**Background**

Children from three years build with a system of plates and blocks, and ask for models that drive. Parents want one box that gives a working toy on the first day and goes on being building material afterwards. We need a remote control building set whose first model is a small truck with a cab and a load bucket, steered from a handset. The maker is a toy moulder who assembles by hand.

**Goals**

- Drive forwards and backwards and turn both ways on hard floors, at 0.2 to 0.35 m/s.
- Obey the handset from 4 m away in a furnished room.
- Carry 150 g of pieces built on the cab and 100 g in the bucket without tipping.
- Let a child build it and take it apart by hand: joints hold at least 5 N and let go below 25 N.
- Survive a child who leans on the truck or presses a control with 70 N, or holds a wheel while it drives.

**Constraints**

- Building system: round holes of 9 mm on a 15 mm grid, in plates 4 mm thick.
- Truck at most 170 mm long, 110 mm wide and 115 mm high.
- Handset at most 100 x 65 x 35 mm.
- Truck and handset together at most 400 g, with ordinary household cells.
- Toy standards EN 71-1 and IEC 62115. Cells are reached only with a tool, and the cover's fastener stays with the cover.
- 50,000 sets a year, at a works cost of at most 16 euros without cells.
- A moulding tool may have no more than two moving side cores. Assembly is by hand with simple tools.

---

## What a three-year-old asks of the wheels

I estimate the truck at 0.28 kg, so 0.53 kg with both loads. Positions count forward from midway between the axles.

- **Starting:** 0.26 m/s in 0.3 s is 0.87 m/s². With rolling drag assumed at 5% of the weight, the push is 0.46 + 0.26 = 0.72 N, or 0.72 x 29 / 2 = 10 mN·m at each driven wheel.
- **Turning on the spot:** the front wheels carry about 1.65 N with the roof loaded. At a friction of 0.3 they need 0.5 N sideways, or 0.5 x 60 / 88.6 x 29 = 10 mN·m a wheel.
- **Leaning:** 70 N in the middle puts 17.5 N on each wheel. Over a corner, nearly all of it lands on one.

## Fitting a drive between the wheels

| Choice | Taken | Rejected, and why |
|---|---|---|
| Steering | One motor for each rear wheel | A drive motor with a steering servo is still two actuators, plus knuckles and a linkage |
| Motors | Lengthwise, side by side: 2 x 20.1 = 40 mm | End to end across the truck: 2 x (25 + 9) = 68 mm, plus walls and 20 mm of wheel each side, is 112 mm; the limit is 110 |
| Place of the cells | Under the motors, 8 mm ahead of the middle | In the tail, 73 mm farther back, they move the centre of mass back 9 mm, and the nose lifts at about 100 g in the bucket |
| Cell size | AAA | Five AA cells add about 58 g, and a bay 4 mm deeper leaves 3 mm under the truck |
| Link | 2.4 GHz radio | Infrared is lost behind a chair |
| Controls | Four buttons | A stick to grip, on a 28 mm case, passes the 35 mm limit |

The wheelbase is four pitches, 60 mm, and the wheels are 58 mm across. The body is 56 mm wide and 28 mm high; its cell bay hangs 7.7 mm lower and leaves 7.3 mm of clearance. The rear wheels wear soft tyres to grip. The front wheels are hard, so that they skid sideways in a turn.

A cab one pitch taller, with a fourth row of holes in its sides, would make the truck 118.5 mm high, so it has three. The bucket has two rows 30 mm apart; a third at that spacing would make the truck 179 mm long.

## 81 to 1, with a way out

A 130-size motor on 4.5 V turns at about 7,000 rpm and is rated at 0.7 mN·m. A 10:30 crown stage and three 12:36 spur stages give 81:1.

- Speed: 7,000 / 81 = 86 rpm, or 0.26 m/s. One spur stage fewer would give 0.79 m/s.
- Torque: 0.7 x 81 x 0.65 = 37 mN·m, against the 10 needed.

A worm would shorten the train, but it can't be driven backwards, so every push by hand would have to slip something.

A stalled motor gives about 120 mN·m at the wheel. A spring-loaded face clutch slips first, at an estimated 75 mN·m greased and 100 dry. Its ramps give 15 N x 4.7 mm x tan 41° = 62 mN·m at a friction of 0.2; friction at its guides adds the rest.

The output shaft is 3 mm thick. With 70 N on its wheel it carries 1,100 N·mm, or 415 MPa. Soft steel would bend, so it is hardened to class 10.9, which yields at about 940 MPa. The bearings are greased moulded journals.

## Joints for small hands

A slit tube, 9.24 mm across, springs into every 9 mm hole. Shallow nibs in the sockets click into its grooves and should let go at about 20 N. Plain rings hold by friction, at about 8 N.

The roof load stands 30 mm behind the cab's only plug. On the ring alone it would tip the cab over the ring's edge, 9 mm behind the plug, and pull on the plug with 1.5 x (30 - 9) / 9 = 3.5 N. A child's 70 N there would pull with 163 N, and the bucket would click off with 12 N on its front edge.

So rails on the body's roof, 0.1 mm lower than the rings, bear cab and bucket where they overhang. The cab's heel is rounded by only 5 mm, to rest on them far back. A lean of 70 N then pulls on the plugs like this:

- **Cab:** 70 x 5.5 / 39.5 = 10 N at the roof's rear edge, and 70 x 2.5 / 12.5 = 14 N at the front.
- **Bucket, front:** 70 x 1.4 / 37.6 = 3 N, shared by two plugs.
- **Bucket, rear:** the rail here reaches only 2 mm past the rings' edges. The plugs must lift by 0.1 x 9 / 2 = 0.45 mm before it bears, but their nibs let go after 0.35 mm. So the rings bear the load alone, and each plug takes 70 x 6 / 9 / 2 = 23 N, which is too much.
- **Bucket, outer edge of a cheek:** this lies 13.6 mm outside the rails, and the far plug takes 70 x 13.6 / 41.6 = 23 N. That is too much: it lets go at about 20 N.

Where two sockets meet at a body corner, their bores run across the shells' draw. They are one separate moulding with two side cores, used six times.

## A handset from the same section

The handset repeats the body's 56 x 28 mm section. One silicone mat serves all four buttons. Each button stops on two legs of 1.6 mm: 70 N / 2 / 2.0 mm² = 17 MPa, which ABS bears. Ribs back the board beneath them.

## Supply and leads

Three cells feed the truck and two the handset. The truck draws about 0.5 A running and 1.3 A with both motors stalled. Its controller ramps starts over 0.3 s and stops a motor that draws over 0.35 A for 2 s. Leads run in the side channels to keyed plugs, and none crosses a moving joint.

## Pieces and how they are made

At 50,000 sets, moulds pay for nearly everything. The cost aim decides the sharing: one ring mould makes headlamps and spacers, and one compound gear serves four places.

| Pieces | Material | Process | What it asks of the shape |
|---|---|---|---|
| Shells, doors, cab, bucket, sockets, rings, buttons, slider, gearbox | ABS | Injection moulding | Draft, even walls, at most two side cores |
| Wheels; tyres | ABS; TPE | Injection moulding | Cone roots cored from behind; tyre stripped off its core |
| Plugs | HDPE | Injection moulding | Parted along the axis |
| Gears, hubs | Acetal | Injection moulding | Gear teeth along the draw |
| Clutch rings | PA6 | Injection moulding | Slides well on acetal |
| Output shafts | 23MnB4 | Cold heading, hardening | One collar, upset from wire |
| Key mat | Silicone | Pressed, carbon printed | Open domes |
| Cell contacts | DC01, nickel plated | Stamping | Tags bent in the die |
| Springs | Stainless and spring steel | Coiling | One diameter from end to end |
| Boards | FR4 | Etched and placed | Flat outline |

Motors, pins, switch, connectors, screws, inserts and clips are bought.

## Putting it together

1. Build up the shafts, and lay shafts, gears and pins in the gearbox base.
2. Lay each motor 3 mm forward and push it back, so that its pinion enters the crown wheel end on. The lid's lip locks it.
3. Fit insert, contacts and soldered leads in the empty body base, then board, gearbox and sockets. Plug in the leads and close with four screws.
4. Build the handset's top face down, plug its leads in beside the base, and close it.

For service, four screws open either unit. Wheels pull off by hand. Assembly takes screwdrivers, a hex key, a soldering iron and a hand press.

## Check against the brief

| Target | Verdict |
|---|---|
| Truck 170 x 110 x 115 mm | Met: 149 x 97.4 x 103.5, with the front wheels' end float |
| Handset 100 x 65 x 35 mm | Met: 88 x 56 x 29.4 |
| 9 mm holes, 15 mm grid, 4 mm plates | Met within each plate: 4 mm at the holes, 2.6 between beads |
| 400 g | First estimated at 320 g; a sum by pieces points to 364. To be weighed |
| 0.2 to 0.35 m/s | Met by calculation on fresh cells: 0.26 at 4.5 V. Missed on worn ones: unloaded, the motor would turn at 12,500 x 4.5 / 6 = 9,400 rpm, so its load costs it 2,400, and 0.2 m/s takes 4.5 x (5,400 + 2,400) / 9,400 = 3.7 V. A faster motor is needed, which the controller holds back while the cells are fresh |
| 150 g on the cab | Met by calculation: at most 3.5 N on a 20 N joint, and at a start the load's 1.5 x 30 = 45 N·mm on the nose outweighs 0.15 x 0.87 x 104 = 14 |
| 100 g in the bucket | Met by calculation at a start with the load in the bucket's middle: the nose lifts at about 180 g standing, and at 1.6 m/s² with 100 g, against 0.87 at a start. Missed with it over the rear holes, 45 mm behind the rear axle instead of 30: it lifts the nose standing at 54 mm, so here at 1.6 x (54 - 45) / (54 - 30) = 0.6 m/s². Starts must be ramped over more than 0.26 / 0.6 = 0.43 s, and so must stops, which aren't ramped yet. Reversals need twice as long: in 0.3 s they take 2 x 0.87 = 1.7 m/s², which lifts the nose even with the load in the middle. Sudden stops in reverse are to be tested |
| Lean of 70 N on the truck | Wheel supports hold in the middle, by calculation: 17.5 N x 17 mm / 18 mm³ = 17 MPa in a front plug's slit halves, and HDPE yields at about 25. The cab stays on, and so does the bucket at its front edge, by calculation: at most 14 N on a 20 N joint. Missed over a front corner, where the wheel's plug would bend, and on the bucket's rear edge and the outer edge of a cheek, where the bucket would click off at about 60 N. Before release all plugs, since a child will mix them, must be made strong enough for this load without gripping harder, and a way must be found to bear the bucket sooner at its rear edge, and farther out between the wheels. The model still lacks both. Shells, with their rails, and corner sockets to be tested |
| 70 N on a control | The buttons' legs hold by calculation, at 17 MPa pressed in the middle and 34 at the rim over one leg; ABS yields at about 40. The board, its ribs, the cell bay's roof beneath and the truck's power slider are to be tested |
| Held wheel | To be tested; the clutch's torque varies with grease |
| Joints, 5 to 25 N | To be tested; estimates are 8 to 20 N a plug. Missed by the bucket pulled straight up: 2 x 20 = 40 N. Lifted by its front edge it needs 40 x 9 / 48 = 8 N; the buyer must say whether that will do |
| 4 m reach | To be tested |
| Standards | To be tested; both cell doors have captive screws |
| Two side cores | Met: two for the cab, the bucket, the corner socket and the plug, at most two elsewhere |
| 16 euros | Not costed; shared moulds and bought motors serve it |

Two weak spots stay open. The cab can be swivelled on its single plug, and needs a stop on the roof. Driven against a wall, the truck can rear until its tail meets the floor; a skid under the tail must catch it sooner.

design.py (build123d, millimetres) builds the pieces and their assembly, and ends with product, the parts list, where each made piece names the folder of its shop programs. Its other words: bodies: what moves as one, the first standing still; joins: how the copies of a body hold; joints: a tree, each at 0 in the pose drawn; stops: copies that meet at the end of a range; couples: gears, screws, belts and cables; rolls: how it runs on the floor; cables: drawn only; order: each copy with the way it comes from, and how far; show: about six seconds of the product at work; along: threaded on before the wire is fixed; beside: lies by the product; bends: pressed aside as the other moves; yearly: how many are made in a year; spec: the ratings, loads, sizes and flows of such a product; drives: what moves each axis; tools: tool points with their payload. Part 1 of 3:

FILE: design.py
"""Remote control building set, built as a truck, with its handset beside it. x is forward, y left, z up."""

import functools
import math

from build123d import *


# The building system
PITCH = 15
HOLE_D = 9  # the building hole, which every plug fits
PLATE_T = 4  # rings, and plates over their beads
WEB_T = 2.6  # plates between their beads
BEAD_W, BEAD_R = 2.4, 1
COLLAR_D = 14
RING_D = 20
LEAD_IN = 0.5
PLUG_L, PLUG_D, PLUG_BORE = 19, HOLE_D + 0.24, 5.2  # it is slit, and springs down to the hole with about 50 N a mm
PLUG_TIP_D, PLUG_NOSE_D, PLUG_NOSE_L, PLUG_TAPER_L = 7.4, 8.7, 0.7, 2
PLUG_HEAD_L, PLUG_GROOVE_W, PLUG_GROOVE_D = 3.3, 2.2, 8
PLUG_SLIT, PLUG_HINGE_L = 1.6, 3.8
NIB_AT, NIB_D, NIB_W, NIB_RAMP = PLUG_HEAD_L + 0.35, 8.85, 3, 15  # nibs click in behind the head, this far from the plug's tip, and let go at about 20 N
LONE_NIB_AT, LONE_NIB_R, LONE_NIB_H, LONE_NIB_RAMP = NIB_AT + 0.25, 4.25, 0.4, 24  # a corner socket has one higher nib to a bore, which holds as well as two
DRAFT, SKIN_DRAFT, BORE_DRAFT = 0.75, 1, 0.6  # degrees
SIDES = {"left": 1, "right": -1}

# Wheels; z runs outward from the hub's inner face
AXLE_X = 2 * PITCH
WHEEL_R, TREAD_R, TREAD_Z = 29, 3.3, 15.9  # the tyre's round tread
WHEEL_Y, WHEEL_HUB_L, TUBE_D = 28.4, 10.4, 12.6
TUBE_Z0, TUBE_Z1, TUBE_RECESS_D, TUBE_COLLAR_D = 9.8, 19.6, 14, 13.6  # the recess cores out each cone's root from the back
CONE_D, CONE_FLARE, CONE_EDGE_R, CONE_BLEND_R = 13, 12, 1.2, 1.6  # on the outer side each tube is a cone that blends into the dish
HUB_RIB_W = 1.6
TUBE_BEAD_D, TUBE_BEAD_H, TUBE_BEAD_W = 8.95, 0.08, 1.2  # the bead halfway along each tube, which lies in a plug's groove
DISH_FLOOR_Z, DISH_R, DISH_T = 6.5, 25.5, 2.2  # the dish is a cap of a sphere
DISH_EDGE_R, DISH_BEVEL, DISH_BEVEL_W = 22.3, 40, 3.6  # a bevel leads from the rim's face into it
RIM_Z0, RIM_Z1, RIM_R, RIM_FACE_R, RIM_T = 13.2, 19.2, 26.3, 26.6, 2.2  # the front wheel's hollow rim, with its flat face
BAND_Z0, BAND_Z1, SHOULDER_R = 15, 17.8, 4  # the flat band of its tread, between two round shoulders
TYRE_SEAT_R, TYRE_SEAT_Z = 23, 19
FLANGE_R, FLANGE_T, TYRE_STRETCH = 26.2, 1.8, 0.025  # inside the tyre
WHEEL_BORE, WHEEL_MOUTH_D, WHEEL_FLOAT = PLUG_D + 0.25, HOLE_D + 0.7, 0.7
WHEEL_NIB_RAMP = 12  # a front wheel leaves its plug at about 17 N, before the plug leaves the block
WHEEL_TURN = {("front", 1): 48, ("front", -1): 81, ("rear", 1): 45, ("rear", -1): 81}

# Drive block and handset share one section; z = 0 is the seam
CASE_W, CASE_R, WALL, EDGE_R = 56, 14, 2.2, 1.2
ROOF_Z, INNER_Y = CASE_R - WALL, CASE_W / 2 - WALL
LIP, LIP_GAP = 1, 0.1
BLOCK_REAR, BLOCK_CORNER_R = -78, 5
TAIL_X, TAIL_T = -5 * PITCH, 6  # the lip that carries the bucket
TAIL_R = CASE_W / 2 - PITCH
SOCKET_D, SOCKET_FLOOR, SOCKET_PLAY = 12.2, 1.5, 0.1
SIDE_DEPTH, NOSE_DEPTH, TOP_DEPTH = 8.5, 9.5, 7
SOCKET_FLANGE_D, SOCKET_FLANGE_T = 14.4, 1.2
STOP_D, STOP_BORE, STOP_Z = 5.45, 3, 3  # the post behind both floors of a corner socket
TOP_SOCKETS = [(AXLE_X, 0), (TAIL_X, PITCH), (TAIL_X, -PITCH)]
RAIL_GAP = 0.1  # the rails on the roof stand this much lower than the rings
RIB = 1.3
WHEEL_NIB_Z = CASE_W / 2 - SIDE_DEPTH + PLUG_L - NIB_AT - WHEEL_FLOAT - WHEEL_Y

# Thread-forming screws and their bosses
SCREW_D, SCREW_HEAD_D, SCREW_HEAD_H = 2.2, 4.2, 1.8
SHELL_SCREW_L, SHORT_SCREW_L = 9.5, 6.5
PILOT_D, CLEAR_D, BOSS_D, WELL_D, WELL_BOSS_D, EAR_T = 1.8, 2.4, 5, 4.7, 7.4, 1.6
NOSE_SCREW, NOSE_BOSS_Z, REAR_SCREW = (29.5, 0), -3, (-49.5, 0)
SIDE_SCREWS = [(-13.5, side * 22.4) for side in (1, -1)]

# Cell bays for IEC LR03 (AAA) cells, which lie along the bay's y; the door's screw is at the bay's +x
CELL_D, CELL_L, CELL_PITCH, CELL_Z = 10.3, 44.3, 11, -6.6
BAY_END, BAY_WALL, BAY_ROOF_Z = 25.5, 1.5, -1.2
BAY_X, BELLY, BELLY_Y = 8, 7.7, 27.65  # the block's bay hangs this much lower, under the motors, so that the cells weigh between the axles
DOOR_T, DOOR_GAP, DOOR_TONGUE_R, DOOR_SCREW_X = 2, 0.15, 4.2, 4.2
DOOR_Z = DOOR_T - CASE_R
TAB_Y, TAB_W, TAB_T, TAB_L, TAB_Z = 14, 6, 1.2, 1.6, -11.6
M_D, M_PITCH, DOOR_SCREW_L, WAIST_D, WAIST_END = 2.5, 0.45, 8, 1.9, 4  # captive M2.5 screw, waisted from its head to its thread
KEEPER_D, KEEPER_T, KEEPER_MOUTH = 4.5, 0.5, 1.64  # DIN 6799 clip on the waist, behind the door
INSERT_D, INSERT_ROOT_D, INSERT_RIBS, INSERT_L = 3.5, 3.1, 16, 4  # knurled M2.5 insert, melted in from inside the shell
INSERT_HOLE_D, INSERT_BOSS_D = INSERT_D - 0.3, 2 * INSERT_D
LEDGE_Z, LEDGE_T = WAIST_END + 0.1 - CASE_R, 1  # the screw draws the insert against this ledge
INSERT_Z = LEDGE_Z + LEDGE_T
CONTACT_T, CONTACT_W, CONTACT_DOWN, CONTACT_UP = 0.4, 9, 4.6, BAY_ROOF_Z - CELL_Z
PIP_D, PIP_H = 2.6, 0.8
SPUR_H, SPUR_L = 0.25, 1.6  # barbs on the plates' edges, which bite into the slots' ends
TAG_W, TAG_FOOT, TAG_L, TAG_TIP_R, TAG_HOLE_D, TAG_HOLE_AT = 2.6, 1.2, 3.8, 0.8, 1.1, 2.5
TAG_ANGLE, TAG_BEND_R = 45, 0.4  # above the bay's roof the tag leans away from the shell's wall, to give the iron room
CELL_SPRING_D, CELL_SPRING_WIRE, CELL_SPRING_COILS, CELL_SPRING_FREE = 5.2, 0.45, 4, 9
CELL_SPRING_L = 2 * (BAY_END - CONTACT_T) - PIP_H - CELL_L

# Gear train, 81 to 1; its y sizes run outward from the middle
MODULE, PRESSURE_ANGLE, SHIFT, BACKLASH = 0.5, 20, 0.3, 0.04
MOTOR_TEETH, CROWN_TEETH, SMALL_TEETH, LARGE_TEETH = 10, 30, 12, 36
STAGE = LARGE_TEETH // SMALL_TEETH
RATIO = CROWN_TEETH // MOTOR_TEETH * STAGE**3
SHAFT_D, GEAR_BORE, CROWN_BORE = 3, 3.15, 3.1
CENTRES = MODULE * (SMALL_TEETH + LARGE_TEETH) / 2
CROWN_X, CROWN_PIN_L = -AXLE_X + CENTRES, 28  # the crown wheels run ahead of the axle
PIN_X, PIN_L = -AXLE_X - CENTRES, 40  # the third gears run behind it, far from the pinions
GEAR_W, COMPOUND_L, GEAR_HUB_D, GEAR_BOSS_H, END_PLAY = 2, 5.6, 4.8, 0.3, 0.2
MOTOR_Y, MESH_DEPTH, THRUST_PLAY = 10.15, 0.4, 0.05  # the crown's teeth stand this far past the pinion's pitch circle, and its hub this far off the web
CROWN_TIP_Y = MOTOR_Y - MODULE * MOTOR_TEETH / 2 + MESH_DEPTH
CROWN_Y, CROWN_DISC_Y, CROWN_ROOT_Y, CROWN_END_Y = 0.9, CROWN_TIP_Y - 2.7, CROWN_TIP_Y - 1.2, 11.7
CROWN_R0, CROWN_R1 = 7.5, 8.7
SECOND_Y, THIRD_Y, OUTPUT_Y, OUTPUT_W = 9, 12.6, 15.5, 3
PINION_L, PINION_D, PINION_NOSE_L, PINION_NOSE_D, PINION_NOSE_THIN = 5, 6, 0.9, 4.9, 0.65  # it passes the seat of the motor's boss; its teeth are pointed at the nose
PINION_X = CROWN_X + 6.2 + PINION_L
SHAFT_Y0, SHAFT_Y1, SHAFT_COLLAR_D, SHAFT_COLLAR_T, KNURL_L = 3.4, 36.5, 4.8, 0.8, 9

# Overload clutch and drive hub
# The ring's teeth, 30 degrees to its face, ride over against the spring's 13 to 15 N: at 0.075 N m when greased and 0.1 when dry; the stalled motor gives 0.12.
CLUTCH_TEETH, CLUTCH_R0, CLUTCH_R1, CLUTCH_GAP, CLUTCH_FLANK = 6, 3.1, 4.7, 0.8, 60
CLUTCH_D, CLUTCH_RING_T, SPIGOT_D, SPIGOT_L = 13.8, 2, 4.85, 1.6
FINGERS, FINGER_R, FINGER_W, FINGER_PLAY = 4, 5.3, 3, 0.15  # the ring slides on the hub's fingers, outside its teeth, where friction can't pin it
CLUTCH_Y = OUTPUT_Y + OUTPUT_W + CLUTCH_GAP
CLUTCH_SPRING_D, CLUTCH_SPRING_WIRE, CLUTCH_SPRING_COILS, CLUTCH_SPRING_FREE, CLUTCH_SPRING_L = 6.4, 0.7, 3.5, 9.8, 5.8
HUB_FLANGE_Y, HUB_FLANGE_T = 22.6, 1.4
HUB_D, HUB_POCKET_D, HUB_STUB_D = 11, CLUTCH_SPRING_D + 0.4, HOLE_D - 0.15
DOG_W, DOG_L = 2.4, 2.8
ARM_X, ARM_W, ARM_L, ARM_GAP, BARB_D, BARB_Z = 3.35, 4.4, 8.4, 1, 9.66, 7.2

# 130-size motor, wound for 6 V and run on 4.5 V, lying on a flat; its speed is that on a level floor
MOTOR_D, MOTOR_FLATS, MOTOR_L, MOTOR_CAP_L, MOTOR_TAB_L, MOTOR_TAB_R = 20.1, 15.1, 25, 5, 3, 6.6
MOTOR_SHAFT_D, MOTOR_SHAFT_L, MOTOR_BOSS_D, MOTOR_BOSS_H = 2, 9, 6.1, 1.6
MOTOR_X, MOTOR_PLAY = CROWN_X + 13.5, 0.1
MOTOR_SLIDE = 3  # a motor is laid in this far forward, clear of its crown wheel, and pushed back into mesh
CAPACITOR_AT = 4.2  # behind the end cap, clear of the rear bearing and the shaft's end
MOTOR_RPM, MOTOR_TORQUE, EFFICIENCY, CLUTCH_TORQUE = 7000, 0.0007, 0.65, 0.075

# Gearbox, split through its axes
BOX_R, BOX_ROUND_X, BOX_TOP = 11.2, CROWN_X - 0.6, (MOTOR_FLATS + MOTOR_PLAY) / 2 + RIB
BOX_WALL_X, BOX_MOTOR_Y = MOTOR_X - MOTOR_PLAY - RIB, MOTOR_Y + MOTOR_D / 2 + MOTOR_PLAY + RIB
CAP_X, LID_FRONT = MOTOR_X + MOTOR_L - MOTOR_CAP_L, MOTOR_X + MOTOR_L + MOTOR_PLAY + RIB
BOX_FRONT = LID_FRONT + MOTOR_SLIDE
BOX_WAIST_Y, BOX_GEAR_X, BOX_NOTCH_X, BOX_STEP_X = 13.8, -20, -27.1, PIN_X + 1  # inside faces
CRADLES_X, CRADLE_Z = (MOTOR_X + MOTOR_SLIDE + 2, CAP_X - 2), -3.6
MOTOR_STOP_Z, MOTOR_STOP_LEAD = {1: 4.2, -1: -5.3}, 0.6  # the edges of the lid's lip and of the base's bar
BARREL_R, BARREL_Y, JOURNAL_R, PIN_BOSS_R = CLUTCH_D / 2 + 0.3 + RIB, 25.6, 6.9, 2.9
BOX_SCREWS = [(-AXLE_X - CENTRES / 2, 0), (-8.4, 17.5), (-8.4, -17.5)]
BOX_PEGS = [(-8, 22.6), (-8, -22.6)]
BOX_PADS_X, LID_PAD_X = (-40, -21), 10

# Receiver board, power switch and JST PH connectors
BOARD_T, BOARD_HOLE_D, LEAD_HOLE_D = 1.2, 2.4, 0.8
RECEIVER_REAR, RECEIVER_FRONT, RECEIVER_W, RECEIVER_Z = -74, -54, 50, -0.2
RECEIVER_TOP = RECEIVER_Z + BOARD_T
RECEIVER_SCREWS = [(-70.6, 14), (-70.6, -14)]
RECEIVER_POSTS = [(-57, 14), (-57, -14)]  # its front edge rests on them
RECEIVER_JACKS = [(-57.6, 8.5, 90), (-68.4, 21.5, 0), (-68.4, -21.5, 0)]  # cells, left motor, right motor: x, y, the way the mouth faces
RECEIVER_AERIAL = (-72, -9)
JACK_W, JACK_L, JACK_H, JACK_PITCH, JACK_MOUTH_X, JACK_PLUG_X = 5.9, 6.25, 4.8, 2, 1.75, 8.3
SWITCH_X, SWITCH_L, SWITCH_W, SWITCH_H, SWITCH_TRAVEL = -71.6, 8.6, 4.4, 4.5, 2
SWITCH_PINS, SWITCH_PEGS, SWITCH_PIN_D, SWITCH_PEG_D = (-2, 0, 2), (-4.1, 4.1), 0.9, 1.5
LEVER_L, LEVER_W, LEVER_H, LEVER_PLAY = 4, 2, 1.5, 0.15
SLIDER_X, SLIDER_Z = BLOCK_REAR + WALL + 0.3, RECEIVER_TOP + SWITCH_W / 2
KNOB, KNOB_L, SLIDER_W, SLIDER_H, SLIDER_T, SLIDER_PLAY = 4.4, 4.3, 11, 6, 1.2, 0.5
SLIDER_SLOT = KNOB + SWITCH_TRAVEL + 2 * SLIDER_PLAY

# Cab; x = 0 at the pillar holes, z = 0 at its underside
CAB_REAR, CAB_FRONT, CAB_H, CAB_ROOF_X, CAB_NOSE_Z = -15, 45, 56.5, 24.5, 17.5
CAB_HEEL_R, CAB_BROW_R, CAB_CORNER_R = 5, 5, 2.6  # the small heel lets the cab rest on the block's rails far back
CAB_HOLE_Z, ROOF_FRONT = 13, 9
DECK_X, DECK_H = 16.5, 14
DECK_NIB_Z = PLUG_L - TOP_DEPTH - PLATE_T - NIB_AT
WINDOW = [(13.7, 15), (36.8, 15), (19.2, 47.3), (13.7, 47.3)]
WINDOW_R, WINDOW_HEEL_R = 1.2, 5
CAB_INNER_Y = CASE_W / 2 - PLATE_T

# Bucket; x = 0 at its rear row of holes, z = 0 at its underside
BUCKET_REAR, BUCKET_FRONT, BUCKET_FLOOR_Y, BUCKET_Y, BUCKET_KNEE_Z = -15, 39, 25, 38, 12.5
CHEEK_REAR, CHEEK_R, CHEEK_HOLE_Z = -9, 14.5, 27.5
CHEEK_HOLE_X = BUCKET_FRONT - CHEEK_R - 0.5
BUCKET_HOLES = [(row * 2 * PITCH, k * PITCH) for row in (0, 1) for k in (-1, 0, 1)]
BUCKET_NIB_Z = PLATE_T - NIB_AT  # a plug clicks in when its tip is flush with the floor

# Handset; its sockets face out all round, and its forward arrow faces -y
HANDSET_AT = (55, 175, CASE_R)  # put down on the floor
KEYS = {"forward": (0, -11), "back": (0, 11), "left": (21.5, 0), "right": (-21.5, 0)}
BUTTON_D, BUTTON_PLAY, BUTTON_RIM_Z, BUTTON_DOME, BUTTON_TRAVEL = 12.4, 0.4, 14.3, 1.1, 1
BUTTON_RING_D, BUTTON_RING_H, RELIEF = 16, 0.6, 0.3
WAVE_AT, WAVE_RADII, WAVE_W = (-23.5, 23), (3, 5.5, 8), 1.2
NICK_Y, NICK_L, NICK_H = 24.2, 4, 0.5  # nicks in the seam at the round ends
BUTTON_FLANGE_D, BUTTON_FLANGE_T, BUTTON_WALL, BUTTON_STEM_D, BUTTON_KEY_D = 16.4, 1.2, 1.5, 3, 1.6
HANDSET_SCREWS = [(a * PITCH, b * 22.4) for a in (1, -1) for b in (1, -1)]
SENDER_L, SENDER_W, SENDER_Z = 58, 34, 5.4
SENDER_SCREWS = [(a * 13, b * 12) for a in (1, -1) for b in (1, -1)]
SENDER_JACK, SENDER_AERIAL = (8, 0, 180), (25.5, -12)
MAT_L, MAT_W, MAT_T, MAT_H, MAT_GAP = 60, 35, 1, 3.2, 0.9
MAT_FOOT_R, MAT_DOME_R, MAT_KEY_R, MAT_PILL_R = 5.1, 3.8, 3.4, 2.1  # the skirt makes a key close at about 2.5 N
MAT_VENT_W, MAT_VENT_H = 1, 0.4
BUTTON_LEG_X, BUTTON_LEG_D = 6.4, 1.6  # two legs land on the board, over a rib of the base, and spare the key
BUTTON_LEGS = [(BUTTON_LEG_X, 0), (-BUTTON_LEG_X, 0)]
MAT_Z, MAT_POST_D, KEY_PRELOAD = SENDER_Z + BOARD_T, 4.4, 0.2

WIRE_D = 0.9  # 28 AWG


# Features that many pieces share. Called inside BuildPart, each adds to it at the current Locations.

def slope(degrees):
    return math.tan(math.radians(degrees))


def pad(x0, x1, y0, y1, r=0):
    """A rectangle between these bounds."""
    with BuildSketch() as outline:
        with Locations(((x0 + x1) / 2, (y0 + y1) / 2)):
            Rectangle(abs(x1 - x0), abs(y1 - y0))
        if r:
            fillet(outline.vertices(), r)
    return outline.sketch


def both_sides(half):
    """The outline of which these points are the +y half."""
    with BuildSketch() as outline:
        Polygon(*half, *[(x, -y) for x, y in reversed(half)], align=None)
    return outline.sketch


def drafted(outline, z0, z1, mode=Mode.ADD, draft=DRAFT):
    """Stands an outline on z0 and draws it to z1, narrowing on the way."""
    with BuildPart() as prism:
        extrude(outline, abs(z1 - z0), taper=draft)
        if z1 < z0:
            mirror(about=Plane.XY, mode=Mode.REPLACE)
    add(prism.part.moved(Location((0, 0, z0))), mode=mode)


def post(d, z0, z1, mode=Mode.ADD, draft=DRAFT):
    """A round boss or cored hole, d across at z1 and wider toward its root at z0."""
    length = abs(z1 - z0)
    radii = (d / 2 + length * slope(draft), d / 2)
    with Locations((0, 0, (z0 + z1) / 2)):
        if draft:
            Cone(*(radii if z0 < z1 else radii[::-1]), length, mode=mode)
        else:
            Cylinder(d / 2, length, mode=mode)


def turned(profile, mode=Mode.ADD):
    """A body of revolution about z, from (r, z) points."""
    with BuildPart() as body:
        with BuildSketch(Plane.XZ):
            Polygon(*profile, align=None)
        revolve(axis=Axis.Z)
    add(body.part, mode=mode)


def barrel(x, r, y0, y1, mode=Mode.ADD):
    """A cylinder along y whose axis lies in the seam."""
    with Locations(Location((x, (y0 + y1) / 2, 0), (90, 0, 0))):
        Cylinder(r, abs(y1 - y0), mode=mode)


def building_hole(z0, z1):
    """A through hole for a plug, with a lead-in at each end."""
    r = HOLE_D / 2
    turned([(0, z0), (r + LEAD_IN, z0), (r, z0 + LEAD_IN), (r, z1 - LEAD_IN), (r + LEAD_IN, z1), (0, z1)], Mode.SUBTRACT)


def socket_bore(depth):
    """A blind hole for a plug, from z = 0 down, which ends in the shape of the plug's tip."""
    grip, seat = HOLE_D / 2, PLUG_NOSE_L - depth
    mouth = grip - seat * slope(BORE_DRAFT)
    turned([(0, 1), (mouth + 0.3, 1), (mouth + 0.3, 0), (mouth, -0.3), (grip, seat), (PLUG_TIP_D / 2 + 0.05, -depth), (0, -depth)], Mode.SUBTRACT)


def nibs(z, way, ramp=NIB_RAMP):
    """Two nibs in a bore, which lie in a plug's groove. Toward the plug's tip they are ramped, so that a child's pull frees it."""
    r, root = NIB_D / 2, HOLE_D / 2 + LEAD_IN + 0.1
    with BuildPart() as pair:
        turned([(r, z - way * 0.1), (r, z), (root, z + way * (root - r) / slope(ramp)), (root, z - way * (NIB_AT - PLUG_HEAD_L))][::way])
        with Locations((0, 0, z)):
            Box(NIB_W, COLLAR_D, COLLAR_D, mode=Mode.INTERSECT)
    add(pair.part)


# Building pieces

def make_plug():
    end, r = PLUG_L / 2, PLUG_D / 2
    groove = end - PLUG_HEAD_L
    half = [(r, groove - PLUG_GROOVE_W), (PLUG_GROOVE_D / 2, groove - PLUG_GROOVE_W + 0.2), (PLUG_GROOVE_D / 2, groove - 0.2), (r, groove),
            (r, end - PLUG_TAPER_L), (PLUG_NOSE_D / 2, end - PLUG_NOSE_L), (PLUG_TIP_D / 2, end), (PLUG_BORE / 2, end)]
    with BuildPart() as plug:
        turned([*half, (PLUG_BORE / 2 - end * slope(DRAFT), 0), *[(x, -z) for x, z in reversed(half)]])
        for way in (1, -1):  # one slit from each end, on opposite sides, lets the heads spring
            with Locations((way * r, 0, way * PLUG_HINGE_L)):
                Box(PLUG_D - 2, PLUG_SLIT, PLUG_L, mode=Mode.SUBTRACT)
    return plug.part


def make_ring():
    with BuildPart() as ring:
        post(RING_D, 0, PLATE_T, draft=0)
        fillet(ring.edges().filter_by(GeomType.CIRCLE), BEAD_R)
        building_hole(0, PLATE_T)
    return ring.part


def dish_back(z):
    """The point (r, z) at this height on the dish's back."""
    return math.sqrt((DISH_R + DISH_T) ** 2 - (DISH_FLOOR_Z + DISH_R - z) ** 2), z


@functools.cache
def wheel_blank():
    """The outer side of a wheel, over size: the bowl, and four cones that blend into it."""
    top = TUBE_Z1 + 2 * CONE_BLEND_R
    with BuildPart() as blank:
        post(2 * WHEEL_R + 2, 0, top + CONE_BLEND_R, draft=0)
        with Locations(Location((0, 0, DISH_FLOOR_Z + DISH_R), (0, 0, 45))):
            Sphere(DISH_R, mode=Mode.SUBTRACT)
        with PolarLocations(PITCH, 4):
            post(CONE_D - 2 * (top - TUBE_Z1) * slope(CONE_FLARE), 1, top, draft=CONE_FLARE)
        fillet(blank.edges().filter_by(GeomType.BSPLINE), CONE_BLEND_R)
    return blank.part


def wheel_outline(rim, face, heel):
    """What is kept of the blank: the dish, the rim, whose line runs from its face round to its heel on the dish's back, and the cones up to their rounded mouths."""
    pole, bevel_z = (0, DISH_FLOOR_Z - DISH_T), face - DISH_BEVEL_W * slope(DISH_BEVEL)
    with BuildPart() as cap:
        post(CONE_D + 0.1, bevel_z - 0.2, TUBE_Z1, draft=CONE_FLARE)
        fillet(cap.edges().group_by(Axis.Z)[-1], CONE_EDGE_R)
    with BuildPart() as outline:
        with BuildSketch(Plane.XZ):
            with BuildLine():
                add(rim)
                RadiusArc(dish_back(heel), pole, DISH_R + DISH_T)
                Polyline(pole, (0, bevel_z), (DISH_EDGE_R - DISH_BEVEL_W, bevel_z), (DISH_EDGE_R, face))
            make_face()
        revolve(axis=Axis.Z)
        with PolarLocations(PITCH, 4):
            add(cap.part)
    return outline.part


def wheel_body(rim, face, heel):
    """The dish in its rim, the hub, and the four building holes in their cones."""
    waist, half, foot = (TUBE_Z0 + TUBE_Z1) / 2, (TUBE_Z1 - TUBE_Z0) / 2, TUBE_BEAD_D / 2 + TUBE_BEAD_H
    end = foot + half * slope(BORE_DRAFT)
    bore = [(TUBE_BEAD_D / 2, TUBE_BEAD_W / 2 - TUBE_BEAD_H / slope(NIB_RAMP)), (foot, TUBE_BEAD_W / 2), (end, half - 0.3), (end + 0.3, half)]
    add(wheel_blank())
    add(wheel_outline(rim, face, heel), mode=Mode.INTERSECT)
    post(TUBE_D, DISH_FLOOR_Z - 0.5, 0)
    post(TUBE_D, DISH_FLOOR_Z - 0.5, WHEEL_HUB_L)
    with PolarLocations(0, 4):  # short ribs tie the hub to the cones
        drafted(pad(HOLE_D / 2, PITCH - HOLE_D / 2 - 1, -HUB_RIB_W / 2, HUB_RIB_W / 2), DISH_FLOOR_Z + 1, WHEEL_HUB_L)
    with PolarLocations(PITCH, 4):
        post(TUBE_COLLAR_D, RIM_Z1 - RIM_T, TUBE_Z0)
        post(TUBE_RECESS_D, 0, TUBE_Z0, Mode.SUBTRACT)
        turned([(0, TUBE_Z0), *[(r, waist - z) for r, z in reversed(bore)], *[(r, waist + z) for r, z in bore], (0, TUBE_Z1)], Mode.SUBTRACT)


def make_front_wheel():
    floor = RIM_Z1 - RIM_T
    with BuildLine() as rim:
        Line((DISH_EDGE_R, RIM_Z1), (RIM_FACE_R, RIM_Z1))
        RadiusArc((RIM_FACE_R, RIM_Z1), (WHEEL_R, BAND_Z1), SHOULDER_R)
        Line((WHEEL_R, BAND_Z1), (WHEEL_R, BAND_Z0))
        RadiusArc((WHEEL_R, BAND_Z0), (RIM_R + 0.8, RIM_Z0), SHOULDER_R)
        Polyline((RIM_R + 0.8, RIM_Z0), (RIM_R + 0.1, RIM_Z0), (RIM_R - 0.1, floor), dish_back(floor))
    with BuildPart() as wheel:
        wheel_body(rim.line, RIM_Z1, floor)
        with PolarLocations(0, 4):  # ribs across the hollow of the rim
            drafted(pad(PITCH + TUBE_D / 2 - 0.5, RIM_R + 0.7, -0.75, 0.75), floor + 0.2, RIM_Z0 + 0.4)
        r = WHEEL_BORE / 2
        turned([(0, 0), (r + LEAD_IN, 0), (r + 0.05, LEAD_IN), (r, WHEEL_NIB_Z), (r + 0.06, WHEEL_HUB_L), (0, WHEEL_HUB_L)], Mode.SUBTRACT)
        nibs(WHEEL_NIB_Z, 1, WHEEL_NIB_RAMP)
    return wheel.part


def make_rear_wheel():
    top, bottom, heel = TREAD_Z + FLANGE_T / 2, TREAD_Z - FLANGE_T / 2, TREAD_Z - FLANGE_T
    with BuildLine() as rim:
        Polyline((DISH_EDGE_R, TYRE_SEAT_Z), (TYRE_SEAT_R, TYRE_SEAT_Z), (TYRE_SEAT_R, top), (FLANGE_R, top), (FLANGE_R, bottom), (TYRE_SEAT_R, bottom),
                 (TYRE_SEAT_R, heel), dish_back(heel))
    with BuildPart() as wheel:
        wheel_body(rim.line, TYRE_SEAT_Z, heel)
        inner, mouth = HOLE_D / 2 + BARB_Z * slope(BORE_DRAFT), WHEEL_MOUTH_D / 2  # the hub's barbs catch behind the step
        turned([(0, 0), (inner + LEAD_IN, 0), (inner, LEAD_IN), (HOLE_D / 2, BARB_Z), (mouth, BARB_Z + 0.15), (mouth + 0.03, WHEEL_HUB_L), (0, WHEEL_HUB_L)], Mode.SUBTRACT)
        Box(DOG_W + 0.2, TUBE_D + 1, 2 * (DOG_L + 0.2), mode=Mode.SUBTRACT)  # slots for the hub's dogs
    return wheel.part


def make_tyre():
    """Its inside is moulded under size, and grips the wheel's seat and flange."""
    centre, half, seat = WHEEL_R - TREAD_R, TYRE_SEAT_Z - TREAD_Z, TYRE_SEAT_R / (1 + TYRE_STRETCH)
    with BuildPart() as tyre:
        with BuildSketch(Plane.XZ):
            with BuildLine():
                ThreePointArc((centre, TREAD_Z + TREAD_R), (WHEEL_R, TREAD_Z), (centre, TREAD_Z - TREAD_R))
                Polyline((centre, TREAD_Z - TREAD_R), (TYRE_SEAT_R + 0.3, TREAD_Z - half), (seat, TREAD_Z - half + 0.8),
                         (seat, TREAD_Z + half - 0.8), (TYRE_SEAT_R + 0.3, TREAD_Z + half), (centre, TREAD_Z + TREAD_R))
            make_face()
            add(pad(0, FLANGE_R / (1 + TYRE_STRETCH), TREAD_Z - FLANGE_T / 2, TREAD_Z + FLANGE_T / 2), mode=Mode.SUBTRACT)
        revolve(axis=Axis.Z)
    return tyre.part


def bead(outline, z0, z1):
    """A raised border with rounded edges."""
    with BuildPart() as border:
        extrude(outline, z1 - z0)
        fillet(border.edges().group_by(Axis.Z)[-1], BEAD_R)
    add(border.part.moved(Location((0, 0, z0))))


def cab_side():
    """One side of the cab, lying flat with its beads up."""
    with BuildSketch() as outline:
        Polygon((CAB_REAR, 0), (CAB_FRONT, 0), (CAB_FRONT, CAB_NOSE_Z), (CAB_ROOF_X, CAB_H), (CAB_REAR, CAB_H), align=None)
        for corner, r in (((CAB_REAR, 0), CAB_HEEL_R), ((CAB_FRONT, CAB_NOSE_Z), CAB_BROW_R), ((CAB_ROOF_X, CAB_H), CAB_BROW_R), ((CAB_REAR, CAB_H), CAB_CORNER_R)):
            fillet(outline.vertices().sort_by_distance(corner)[0], r)
    with BuildSketch() as window:
        Polygon(*WINDOW, align=None)
        for corner in WINDOW:
            fillet(window.vertices().sort_by_distance(corner)[0], WINDOW_HEEL_R if corner == WINDOW[0] else WINDOW_R)
    holes = [(0, CAB_HOLE_Z + k * PITCH) for k in range(3)]
    with BuildSketch() as borders:
        add(outline.sketch)
        offset(outline.sketch, -BEAD_W, mode=Mode.SUBTRACT)
        offset(window.sketch, BEAD_W, mode=Mode.ADD)
        with Locations(*holes):
            Circle(COLLAR_D / 2)
            Circle(HOLE_D / 2, mode=Mode.SUBTRACT)
        add(window.sketch, mode=Mode.SUBTRACT)
    with BuildPart() as side:
        with BuildSketch():
            add(outline.sketch)
            add(window.sketch, mode=Mode.SUBTRACT)
            with Locations(*holes):
                Circle(HOLE_D / 2, mode=Mode.SUBTRACT)
        extrude(amount=WEB_T)
        bead(borders.sketch, WEB_T, PLATE_T)
    return side.part


def cab_rooms(reach):
    """The space between the cab's sides: behind the deck it widens downward, over the deck upward. Both run on by reach."""
    lean = slope(0.6)
    behind = [(CAB_INNER_Y + (CAB_H + reach) * lean, -reach), (CAB_INNER_Y, CAB_H), (CAB_INNER_Y, CAB_H + reach)]
    over = [(CAB_INNER_Y, -reach), (CAB_INNER_Y, DECK_H), (CAB_INNER_Y + (CAB_H + reach - DECK_H) * lean, CAB_H + reach)]
    rooms = []
    for half, x0, x1 in ((behind, CAB_REAR - reach, DECK_X), (over, DECK_X, CAB_FRONT + reach)):
        with BuildPart() as room:
            with BuildSketch(Plane.YZ.offset(x0)):
                Polygon(*half, *[(-y, z) for y, z in reversed(half)], align=None)
            extrude(amount=x1 - x0)
        rooms.append(room.part)
    return rooms


def make_cab():
    under, span = CAB_H - PLATE_T, CAB_INNER_Y + 1
    with BuildPart() as cab:
        with Locations(Plane.XZ.offset(CAB_INNER_Y)):
            add(cab_side())
        mirror(about=Plane.XZ)
        add(cab_rooms(1), mode=Mode.SUBTRACT)
        with BuildSketch(Plane.XZ) as beams:
            Polygon((CAB_REAR + 0.1, under), (ROOF_FRONT - 0.1, under), (ROOF_FRONT, CAB_H), (CAB_REAR, CAB_H), (CAB_REAR, CAB_H - CAB_CORNER_R), align=None)
            fillet(beams.vertices().sort_by_distance((CAB_REAR, CAB_H))[0], CAB_CORNER_R - 0.01)
            Polygon((DECK_X + 0.2, 0), (CAB_FRONT, 0), (CAB_FRONT - 0.25, DECK_H), (DECK_X, DECK_H), align=None)
            fillet(beams.vertices().sort_by_distance((CAB_FRONT, DECK_H))[0], 0.6)
        extrude(amount=span, both=True)
        # roof and deck are hollow underneath
        drafted(pad(CAB_REAR + 3, ROOF_FRONT - 3, 0.8 - CAB_INNER_Y, CAB_INNER_Y - 0.8, 1), under, CAB_H - WEB_T, Mode.SUBTRACT)
        drafted(pad(DECK_X + BEAD_W, CAB_FRONT - BEAD_W, -CAB_INNER_Y - 0.8, CAB_INNER_Y + 0.8, 1), 0, DECK_H - BEAD_W, Mode.SUBTRACT)
        with Locations(*[(0, k * PITCH) for k in (-1, 0, 1)]):
            post(COLLAR_D - 1, CAB_H - 1, under)
            building_hole(under, CAB_H)
        with Locations((AXLE_X, 0)):
            post(COLLAR_D - 1, DECK_H - 1, 0)
            low, high = (HOLE_D / 2 + length * slope(BORE_DRAFT) for length in (DECK_NIB_Z, DECK_H - DECK_NIB_Z))
            turned([(0, 0), (low + LEAD_IN, 0), (low, LEAD_IN), (HOLE_D / 2, DECK_NIB_Z), (high, DECK_H - LEAD_IN), (high + LEAD_IN, DECK_H), (0, DECK_H)], Mode.SUBTRACT)
            nibs(DECK_NIB_Z, 1)
    return cab.part


def bucket_profile():
    """The bucket seen from its side."""
    top, ends = Vector(CHEEK_HOLE_X, CHEEK_HOLE_Z), []
    for foot, way in (((BUCKET_FRONT, 0), 1), ((CHEEK_REAR, BUCKET_KNEE_Z), -1)):
        line = Vector(foot) - top
        ends.append(top + line.normalized().rotate(Axis.Z, way * math.degrees(math.acos(CHEEK_R / line.length))) * CHEEK_R)
    with BuildSketch() as outline:
        with BuildLine():
            Polyline(ends[1], (CHEEK_REAR, BUCKET_KNEE_Z), (BUCKET_REAR, PLATE_T / 2), (BUCKET_REAR, 0), (BUCKET_FRONT, 0), ends[0])
            ThreePointArc(ends[0], top + (0, CHEEK_R), ends[1])
        make_face()
    return outline.sketch


def bucket_room(floor, reach=1):
    """Half of the section inside the bucket, over a floor of this thickness."""
    y, rise = BUCKET_Y - PLATE_T, BUCKET_KNEE_Z / (BUCKET_Y - BUCKET_FLOOR_Y)
    foot = BUCKET_FLOOR_Y - floor * math.tan(math.atan(rise) / 2)
    knee, top = floor + (y - foot) * rise, CHEEK_HOLE_Z + CHEEK_R + reach
    return [(foot, floor), (y, knee), (y + (top - knee) * slope(0.6), top)]


def trough(half, x0, x1, mode=Mode.ADD):
    """A section that is the same on both sides, run along x."""
    with BuildSketch(Plane.YZ.offset(x0)) as section:
        Polygon(*half, *[(-y, z) for y, z in reversed(half)], align=None)
    extrude(section.sketch, x1 - x0, mode=mode)


def make_bucket():
    profile, web_y, top = bucket_profile(), BUCKET_Y - PLATE_T + WEB_T, CHEEK_HOLE_Z + CHEEK_R + 1
    with BuildSketch() as borders:
        add(profile)
        offset(profile, -BEAD_W, mode=Mode.SUBTRACT)
        with Locations((CHEEK_HOLE_X, CHEEK_HOLE_Z)):
            Circle(COLLAR_D / 2 + 0.5)
            Circle(HOLE_D / 2, mode=Mode.SUBTRACT)
    with BuildPart() as bucket:
        with BuildSketch(Plane.XZ):
            add(profile)
            with Locations((CHEEK_HOLE_X, CHEEK_HOLE_Z)):
                Circle(HOLE_D / 2, mode=Mode.SUBTRACT)
        extrude(amount=web_y)
        with Locations(Plane.XZ):
            bead(borders.sketch, web_y, BUCKET_Y)
        mirror(about=Plane.XZ)
        past = 1 / (BUCKET_Y - BUCKET_FLOOR_Y)
        trough([(BUCKET_FLOOR_Y, 0), (BUCKET_Y + 1, BUCKET_KNEE_Z * (1 + past)), (BUCKET_Y + 1, top)], BUCKET_REAR - 1, BUCKET_FRONT + 1, Mode.INTERSECT)
        trough(bucket_room(PLATE_T), BUCKET_REAR - 1, BUCKET_FRONT + 1, Mode.SUBTRACT)
        trough(bucket_room(WEB_T), BUCKET_REAR + BEAD_W + 1, BUCKET_FRONT - BEAD_W + 0.4, Mode.SUBTRACT)
        with BuildSketch() as collars:
            with Locations(*BUCKET_HOLES):
                Circle(COLLAR_D / 2 - 0.2)
                Circle(HOLE_D / 2 - BEAD_R, mode=Mode.SUBTRACT)
        bead(collars.sketch, 1, PLATE_T)
        with Locations(*BUCKET_HOLES):
            building_hole(0, PLATE_T)
            nibs(BUCKET_NIB_Z, 1)
    return bucket.part


# Shells of the drive block and the handset

@functools.cache
def case_body(side, inset=0, rear=None, corner=0):
    """The half above (side 1) or below the seam, inset from the outside. It is round at both ends, or square at x = rear."""
    y, end = CASE_W / 2 - inset, AXLE_X + CASE_R + 2
    with BuildSketch() as plan:
        add(pad(rear + inset if rear else -end, end, -y, y))
        if rear:
            fillet(plan.vertices().group_by(Axis.X)[0], corner - inset)
    with BuildPart() as body:
        with BuildSketch(Plane.XZ):
            SlotCenterToCenter(2 * AXLE_X, 2 * (CASE_R - inset))
            if rear:
                add(pad(rear - 1, 0, inset - CASE_R, CASE_R - inset))
        extrude(amount=CASE_W, both=True)
        drafted(plan.sketch, 0, side * (CASE_R + 1), Mode.INTERSECT, SKIN_DRAFT)
        crown = [face for face in body.faces() if side * face.normal_at().Z > 0.3]
        fillet([e for face in crown for e in face.edges() if abs(e.center().Y) > 1 or e.center().X < -end], 0.6 if inset else EDGE_R)
    return body.part


def side_openings(handset):
    """x and radius of the round openings in each flat side."""
    r = (SOCKET_D + SOCKET_PLAY) / 2
    return [(AXLE_X, r), (0, r), (-AXLE_X, r)] if handset else [(AXLE_X, r), (-AXLE_X, JOURNAL_R + SOCKET_PLAY / 2)]


def seam(side, handset):
    """The lip of a base or the rebate of a top, and the half-round openings that the seam runs through."""
    ends, width = (1, -1) if handset else (1,), LIP + LIP_GAP * (side > 0)
    x, r = AXLE_X + CASE_R - WALL, (SOCKET_D + SOCKET_PLAY) / 2
    rear, inside = -x if handset else BLOCK_REAR + WALL, 0.3 * (side > 0)
    with BuildSketch() as lip:
        for grow, mode in ((width, Mode.ADD), (-inside, Mode.SUBTRACT)):
            with BuildSketch(mode=mode) as edge:
                add(pad(rear - grow, x + grow, -INNER_Y - grow, INNER_Y + grow, 0.8 * (handset and grow > 0)))
                if not handset:
                    fillet(edge.vertices().group_by(Axis.X)[0], BLOCK_CORNER_R - WALL + grow)
        if side < 0 and not handset:
            add(pad(rear - WALL, 0, -SLIDER_SLOT / 2, SLIDER_SLOT / 2), mode=Mode.SUBTRACT)
        if side < 0:
            for at, radius in side_openings(handset):
                add(pad(at - radius - 0.3, at + radius + 0.3, -CASE_W, CASE_W), mode=Mode.SUBTRACT)
            for y in (PITCH, -PITCH):
                add(pad(-CASE_W * handset, CASE_W, y - r - 0.3, y + r + 0.3), mode=Mode.SUBTRACT)
    extrude(lip.sketch, width, mode=Mode.SUBTRACT if side > 0 else Mode.ADD)
    for way in (1, -1):
        for at, radius in side_openings(handset):
            barrel(at, radius, way * (INNER_Y - 4), way * CASE_W, Mode.SUBTRACT)
        for end in ends:
            with Locations(Location((end * (AXLE_X + CASE_R), way * PITCH, 0), (0, 90, 0))):
                Cylinder(r, CASE_R, mode=Mode.SUBTRACT)
            rib = pad(end * AXLE_X - RIB / 2, end * AXLE_X + RIB / 2, way * (PITCH + 4), way * (INNER_Y + 0.5))
            drafted(rib, side * (ROOF_Z + 0.5), side * (r + 0.02))  # it bears on the corner socket


def socket_stops(ends):
    """In a base, a ribbed post where the axes of each corner socket cross. Both floors bear on it, so that the socket neither sinks nor swivels."""
    floor, under = -ROOF_Z - 0.5, -(SOCKET_D + SOCKET_PLAY) / 2 - 0.02
    with BuildPart() as stop:
        post(STOP_D, floor, STOP_Z)
        chamfer(stop.edges().group_by(Axis.Z)[-1], 0.3)
        post(STOP_BORE, STOP_Z, 0.5 - ROOF_Z, Mode.SUBTRACT)
    for end in ends:
        for way in (1, -1):
            with Locations((end * AXLE_X, way * PITCH)):
                drafted(pad(-RIB / 2, RIB / 2, way * STOP_D / 2.5, way * STOP_D), floor, under)
                drafted(pad(end * STOP_D / 2.5, end * STOP_D, -RIB / 2, RIB / 2), floor, under)
                add(stop.part)


def screw_well(top):
    """A base's boss up to top, in which a screw's head sinks."""
    post(WELL_BOSS_D, -ROOF_Z - 0.5, top)
    post(WELL_D, -CASE_R, top - EAR_T, Mode.SUBTRACT)
    post(CLEAR_D, top - EAR_T, top, Mode.SUBTRACT, 0)


def pilot_hole(face, floor):
    """A cored hole for a thread-forming screw, with a lead-in."""
    way, r = math.copysign(1, floor - face), PILOT_D / 2
    turned([(0, face), (r + 0.3, face), (r, face + way * 0.3), (r - abs(floor - face) * slope(BORE_DRAFT), floor), (0, floor)], Mode.SUBTRACT)


def screw_boss(root, face, floor):
    post(BOSS_D, root, face)
    pilot_hole(face, floor)


def cell_places(cells):
    return [(k - (cells - 1) / 2) * CELL_PITCH for k in range(cells)]


def contact_places(cells):
    """x, end of the bay and number of cells of each plate. The first cell's plus is at +y, and the others lie head to tail."""
    x = cell_places(cells)
    return [(x[0], 1, 1), *[(x[k] + CELL_PITCH / 2, -(-1) ** k, 2) for k in range(cells - 1)], (x[-1], (-1) ** cells, 1)]


def tag_point(along):
    """How far inward from the bay's end, and how high in the bay, the middle of a tag lies this far past its bend."""
    turn, r = math.radians(TAG_ANGLE), TAG_BEND_R + CONTACT_T / 2
    return CONTACT_T / 2 + r * (1 - math.cos(turn)) + along * math.sin(turn), BAY_ROOF_Z + TAG_FOOT + r * math.sin(turn) + along * math.cos(turn)


def door_outline(cells, reach, gap):
    """The door with its tongue, and with lugs that reach under the bay's wall; smaller than its recess by gap."""
    half = cells * CELL_PITCH / 2
    with BuildSketch() as outline:
        add(pad(gap - half - 0.2, half + 0.2 - gap, gap - BAY_END - 0.25, BAY_END + 0.25 - gap, 1.4 - gap))
        with Locations((half, 0)):
            SlotCenterToCenter(2 * DOOR_SCREW_X, 2 * (DOOR_TONGUE_R - gap))
        for y in (TAB_Y, -TAB_Y) if reach else ():
            add(pad(gap - half - 0.2 - reach, 0, y - TAB_W / 2 - DOOR_GAP + gap, y + TAB_W / 2 + DOOR_GAP - gap))
    return outline.sketch


def bay_pocket(cells):
    """The room for the cells, with a T-slot for each contact plate; it is drawn at the door's level. The slots' lips keep a reversed cell off the pip."""
    half, grow = cells * CELL_PITCH / 2, (BAY_ROOF_Z - DOOR_Z) * slope(0.6)
    lips = BAY_END - CONTACT_T - 1.4
    with BuildSketch() as outline:
        add(pad(-half - grow, half + grow, -lips - grow, lips + grow))
        for x, end, count in contact_places(cells):
            w = (CONTACT_W + (count - 1) * CELL_PITCH) / 2 - 0.03 + grow
            add(pad(x - w, x + w, end * (BAY_END - CONTACT_T - 0.15 - grow), end * (BAY_END + grow)))
            add(pad(x - w + 1, x + w - 1, 0, end * BAY_END))
    return outline.sketch


def tab_slots(cells, reach):
    """The slots that the door's tabs hook into."""
    half = cells * CELL_PITCH / 2
    with BuildPart() as slots:
        for y in (TAB_Y, -TAB_Y):
            drafted(pad(-half - reach - 3, 1 - half, y - TAB_W / 2 - DOOR_GAP, y + TAB_W / 2 + DOOR_GAP), -ROOF_Z, TAB_Z + TAB_T + 0.6, draft=0)
            if reach:
                drafted(pad(-half - 0.2 - reach, 1 - half, y - TAB_W / 2 - DOOR_GAP, y + TAB_W / 2 + DOOR_GAP), DOOR_Z, -ROOF_Z, draft=0)
    return slots.part


def cell_bay(cells, reach):
    """A bay in a base, open from below, with its door's recess and the boss for the door's insert."""
    half = cells * CELL_PITCH / 2
    screw = (half + DOOR_SCREW_X, 0)
    drafted(pad(-half - BAY_WALL, half + BAY_WALL, -BAY_END - BAY_WALL, BAY_END + BAY_WALL, 3), DOOR_Z, 0, draft=0.6)
    with BuildSketch() as seat:
        with Locations((half + DOOR_SCREW_X / 2, 0)):
            SlotCenterToCenter(DOOR_SCREW_X, 2 * (DOOR_TONGUE_R + 1.2))
    drafted(seat.sketch, DOOR_Z, DOOR_Z + BAY_WALL, draft=0)
    with Locations(screw):
        post(INSERT_BOSS_D, DOOR_Z, BELLY - ROOF_Z)
        post(KEEPER_D + 0.4, DOOR_Z, LEDGE_Z, Mode.SUBTRACT)
        post(M_D + 0.2, LEDGE_Z, INSERT_Z, Mode.SUBTRACT, 0)
        post(INSERT_HOLE_D, BELLY - ROOF_Z, INSERT_Z, Mode.SUBTRACT)
        post(INSERT_D + 0.1, BELLY - ROOF_Z, INSERT_Z + INSERT_L, Mode.SUBTRACT)  # a mouth that centres the insert
    drafted(door_outline(cells, reach, 0), -CASE_R, DOOR_Z, Mode.SUBTRACT, 0)
    drafted(bay_pocket(cells), DOOR_Z, BAY_ROOF_Z, Mode.SUBTRACT, 0.6)
    for x in cell_places(cells)[1:]:  # ribs part the cells
        drafted(pad(x - CELL_PITCH / 2 - 0.6, x - CELL_PITCH / 2 + 0.6, -18, 18), BAY_ROOF_Z, BAY_ROOF_Z - 3)
    for x, end, count in contact_places(cells):
        if count == 1:  # a window for the solder tag
            drafted(pad(x - TAG_W / 2 - 0.6, x + TAG_W / 2 + 0.6, end * (BAY_END - tag_point(TAG_L)[0] - 0.5), end * BAY_END), BAY_ROOF_Z, 0, Mode.SUBTRACT, 0)
    add(tab_slots(cells, reach), mode=Mode.SUBTRACT)


def belly():
    """The outside of the block's bay, in the bay's coordinates."""
    half = 3 * CELL_PITCH / 2
    with BuildSketch() as outline:
        add(pad(-half - WALL, half + WALL, -BELLY_Y, BELLY_Y, 3))
        with Locations((half, 0)):
            SlotCenterToCenter(2 * DOOR_SCREW_X, 2 * (DOOR_TONGUE_R + BAY_WALL))
    with BuildPart() as body:
        drafted(outline.sketch, BELLY - ROOF_Z - 0.5, -CASE_R, draft=SKIN_DRAFT)
        fillet(body.edges().group_by(Axis.Z)[0], 0.8)
    return body.part


def gearbox_pads(side):
    for x, level in [*[(x, BOX_R) for x in BOX_PADS_X], *[(LID_PAD_X, BOX_TOP)] * (side > 0)]:
        drafted(pad(x - RIB / 2, x + RIB / 2, -PITCH, PITCH), side * (ROOF_Z + 0.5), side * level)

def under_tail():
    """The space under the lip, behind the top's rear wall."""
    corner = BLOCK_REAR + BLOCK_CORNER_R
    with BuildSketch() as wall:
        add(pad(BLOCK_REAR - 0.1, corner + 1, 0.15 - CASE_W / 2, CASE_W / 2 - 0.15))
        fillet(wall.vertices().group_by(Axis.X)[0], BLOCK_CORNER_R)
    with BuildSketch() as hollow:
        add(pad(TAIL_X - TAIL_R + WALL, -AXLE_X, -INNER_Y, INNER_Y, TAIL_R - WALL))
        add(pad(BLOCK_REAR + 0.5, 0, -CASE_W, CASE_W), mode=Mode.SUBTRACT)
        add(pad(TAIL_X - TAIL_R, 0, 1 - INNER_Y, INNER_Y - 1), mode=Mode.INTERSECT)
    with BuildPart() as room:
        drafted(pad(TAIL_X - 2 * TAIL_R, corner, -CASE_W, CASE_W), 0, CASE_R - TAIL_T, draft=0)
        drafted(hollow.sketch, CASE_R - TAIL_T, ROOF_Z)
        drafted(wall.sketch, ROOF_Z, 0, Mode.SUBTRACT, 0.6)
    return room.part


def roof_rails():
    """Rails beside the rings, which bear the cab and the bucket when a child leans on them. The cab's run on over the round nose. The one at the tail bears too late to keep the bucket on."""
    cab, bucket = (CASE_R + rings * PLATE_T - RAIL_GAP for rings in (1, 2))
    rear, cab_y, bucket_y = TAIL_X - 11.4, CAB_INNER_Y + 0.2, BUCKET_FLOOR_Y - 0.2
    bars = [(pad(rear, rear + WALL, -8, 8), CASE_R - 1, bucket)]
    for way in (1, -1):
        bars.append((pad(CAB_REAR + CAB_HEEL_R, AXLE_X + CASE_R - 1, way * cab_y, way * (cab_y + WALL)), 4, cab))
        bars.append((pad(TAIL_X + 13, TAIL_X + BUCKET_FRONT - 1, way * (bucket_y - WALL), way * bucket_y), CASE_R - 1, bucket))
    for outline, root, level in bars:
        with BuildPart() as bar:
            drafted(outline, root, level)
            chamfer(bar.edges().group_by(Axis.Z)[-1], 0.3)
        add(bar.part)


def make_block_top():
    with BuildPart() as top:
        add(case_body(1, 0, TAIL_X - TAIL_R, TAIL_R))
        roof_rails()  # before the inside is hollowed
        add(under_tail(), mode=Mode.SUBTRACT)
        add(case_body(1, WALL, BLOCK_REAR, BLOCK_CORNER_R), mode=Mode.SUBTRACT)
        with Locations(*TOP_SOCKETS):
            post(SOCKET_D, ROOF_Z - 1, CASE_R - TOP_DEPTH - SOCKET_FLOOR)
            post(SOCKET_D + 0.1, ROOF_Z + 0.3, ROOF_Z - 1)
            with Locations((0, 0, CASE_R)):
                socket_bore(TOP_DEPTH)
                nibs(NIB_AT - TOP_DEPTH, -1)
        for x, y in SIDE_SCREWS:
            drafted(pad(x - RIB / 2, x + RIB / 2, y, math.copysign(INNER_Y + 0.5, y)), ROOF_Z + 0.3, 2)
        with Locations(*SIDE_SCREWS, REAR_SCREW):
            screw_boss(ROOF_Z + 0.5, 0, ROOF_Z - 1)
        with Locations(NOSE_SCREW):  # its boss hangs from the floor of the cab's socket
            screw_boss(CASE_R - TOP_DEPTH - SOCKET_FLOOR, NOSE_BOSS_Z, CASE_R - TOP_DEPTH - SOCKET_FLOOR)
        gearbox_pads(1)
        seam(1, False)
        drafted(pad(BLOCK_REAR - 1, BLOCK_REAR + WALL + 1, -SLIDER_SLOT / 2, SLIDER_SLOT / 2), 0, SLIDER_Z + KNOB / 2 + SLIDER_PLAY, Mode.SUBTRACT)
    return top.part


def block_bay():
    """The place of the bay in the block: its door's screw is at the rear."""
    return Location((BAY_X, 0, -BELLY), (0, 0, 180))


def make_block_base():
    with BuildPart() as base:
        add(case_body(-1, 0, BLOCK_REAR, BLOCK_CORNER_R))
        add(case_body(-1, WALL, BLOCK_REAR, BLOCK_CORNER_R), mode=Mode.SUBTRACT)
        with Locations(block_bay()):
            add(belly())
            cell_bay(3, 0)
        for spots, top in (([NOSE_SCREW], NOSE_BOSS_Z), (SIDE_SCREWS, -EAR_T), ([REAR_SCREW], 0)):
            with Locations(*spots):
                screw_well(top)
        with Locations(*RECEIVER_SCREWS):
            screw_boss(-ROOF_Z - 0.5, RECEIVER_Z, 1 - ROOF_Z)
        with Locations(*RECEIVER_POSTS):
            post(2, -ROOF_Z - 0.5, RECEIVER_Z)
        gearbox_pads(-1)
        seam(-1, False)
        socket_stops((1,))
    return base.part


def socket_cradles(side):
    """Ribs behind the flanges of the two straight sockets."""
    face = INNER_Y - SOCKET_FLANGE_T - 0.25
    for way in (1, -1):
        drafted(pad(-SOCKET_FLANGE_D / 2 - 1, SOCKET_FLANGE_D / 2 + 1, way * (face - RIB - 0.2), way * (face + 0.1)), side * (ROOF_Z + 0.5), side * 0.2)


def seam_nicks():
    with GridLocations(2 * (AXLE_X + CASE_R), 2 * NICK_Y, 2, 2):
        Box(0.4, NICK_L, 2 * NICK_H, mode=Mode.SUBTRACT)


def make_handset_top():
    with BuildSketch() as waves:
        with Locations(WAVE_AT):
            for r in reversed(WAVE_RADII):
                Circle(r + WAVE_W / 2)
                Circle(r - WAVE_W / 2, mode=Mode.SUBTRACT)
            Polygon((0, 0), (-8, -10), (8, -10), align=None, mode=Mode.INTERSECT)
            Circle(WAVE_W * 0.7)
    with BuildPart() as top:
        add(case_body(1))
        add(case_body(1, WALL), mode=Mode.SUBTRACT)
        drafted(waves.sketch, CASE_R, CASE_R + RELIEF, draft=0)
        hole = (BUTTON_D + BUTTON_PLAY) / 2
        with BuildPart(mode=Mode.PRIVATE) as ring:
            with BuildSketch(Plane.XZ):
                with BuildLine():
                    arc = ThreePointArc((hole, CASE_R), (hole / 2 + BUTTON_RING_D / 4, CASE_R + BUTTON_RING_H), (BUTTON_RING_D / 2, CASE_R))
                    Line(arc @ 1, arc @ 0)
                make_face()
            revolve(axis=Axis.Z)
        with Locations(*KEYS.values()):
            post(2 * hole, ROOF_Z, CASE_R, Mode.SUBTRACT, 0)
            add(ring.part)
            with Locations((0, BUTTON_FLANGE_D / 2)):  # keeps the arrow upright
                post(BUTTON_KEY_D, ROOF_Z + 0.5, ROOF_Z - BUTTON_FLANGE_T - BUTTON_TRAVEL - 0.4)
        for x, y in HANDSET_SCREWS:
            drafted(pad(x - RIB / 2, x + RIB / 2, y, math.copysign(INNER_Y + 0.5, y)), ROOF_Z + 0.3, 2)
        with Locations(*HANDSET_SCREWS):
            screw_boss(ROOF_Z + 0.5, 0, ROOF_Z - 1)
        with Locations(*SENDER_SCREWS):  # the shoulders hold the key mat on the board
            post(BOSS_D + 1, ROOF_Z + 0.5, MAT_Z + MAT_T)
            post(MAT_POST_D, MAT_Z + MAT_T, MAT_Z)
            pilot_hole(MAT_Z, MAT_Z + SHORT_SCREW_L - BOARD_T + 0.6)
        socket_cradles(1)
        seam(1, True)
        seam_nicks()
    return top.part


def make_handset_base():
    with BuildPart() as base:
        add(case_body(-1))
        add(case_body(-1, WALL), mode=Mode.SUBTRACT)
        for x, y in KEYS.values():  # a rib backs the board under each button's legs
            drafted(pad(x - BUTTON_LEG_X - 1, x + BUTTON_LEG_X + 1, y - RIB / 2 - 0.15, y + RIB / 2 + 0.15), -ROOF_Z - 0.5, SENDER_Z, draft=BORE_DRAFT)
        with Locations(Location((0, 0, 0), (0, 0, 90))):
            cell_bay(2, BAY_WALL)
        barrel(0, SOCKET_D / 2, CASE_W / 2 - SIDE_DEPTH - SOCKET_FLOOR - SOCKET_PLAY, INNER_Y - 1, Mode.SUBTRACT)  # the insert's boss gives way to a socket
        with Locations(*HANDSET_SCREWS):
            screw_well(0)
        socket_cradles(-1)
        seam(-1, True)
        socket_stops((1, -1))
    return base.part


def corner_outlines(points):
    """The same outline on the outer side of both arms of a corner socket, from points (height over the bore's floor, distance from its axis)."""
    with BuildSketch() as outlines:
        Polygon(*[(CASE_R - NOSE_DEPTH + a, -b) for a, b in reversed(points)], align=None)
        Polygon(*[(-b, CASE_W / 2 - PITCH - SIDE_DEPTH + a) for a, b in points], align=None)
    return outlines.sketch


def nib_windows():
    """Through these the mould's halves form the ramps of a corner socket's nibs."""
    start, inner, root = 0.4, LONE_NIB_R - 0.5, LONE_NIB_R + LONE_NIB_H
    outline = corner_outlines([(start, inner), (LONE_NIB_AT, inner), (LONE_NIB_AT, LONE_NIB_R), (LONE_NIB_AT - LONE_NIB_H / slope(LONE_NIB_RAMP), root), (start, root)])
    with BuildPart() as windows:
        for face in outline.faces():
            extrude(face, SOCKET_D / 2, dir=(0, 0, 1), taper=-DRAFT)
        mirror(about=Plane.XY)
    return windows.part
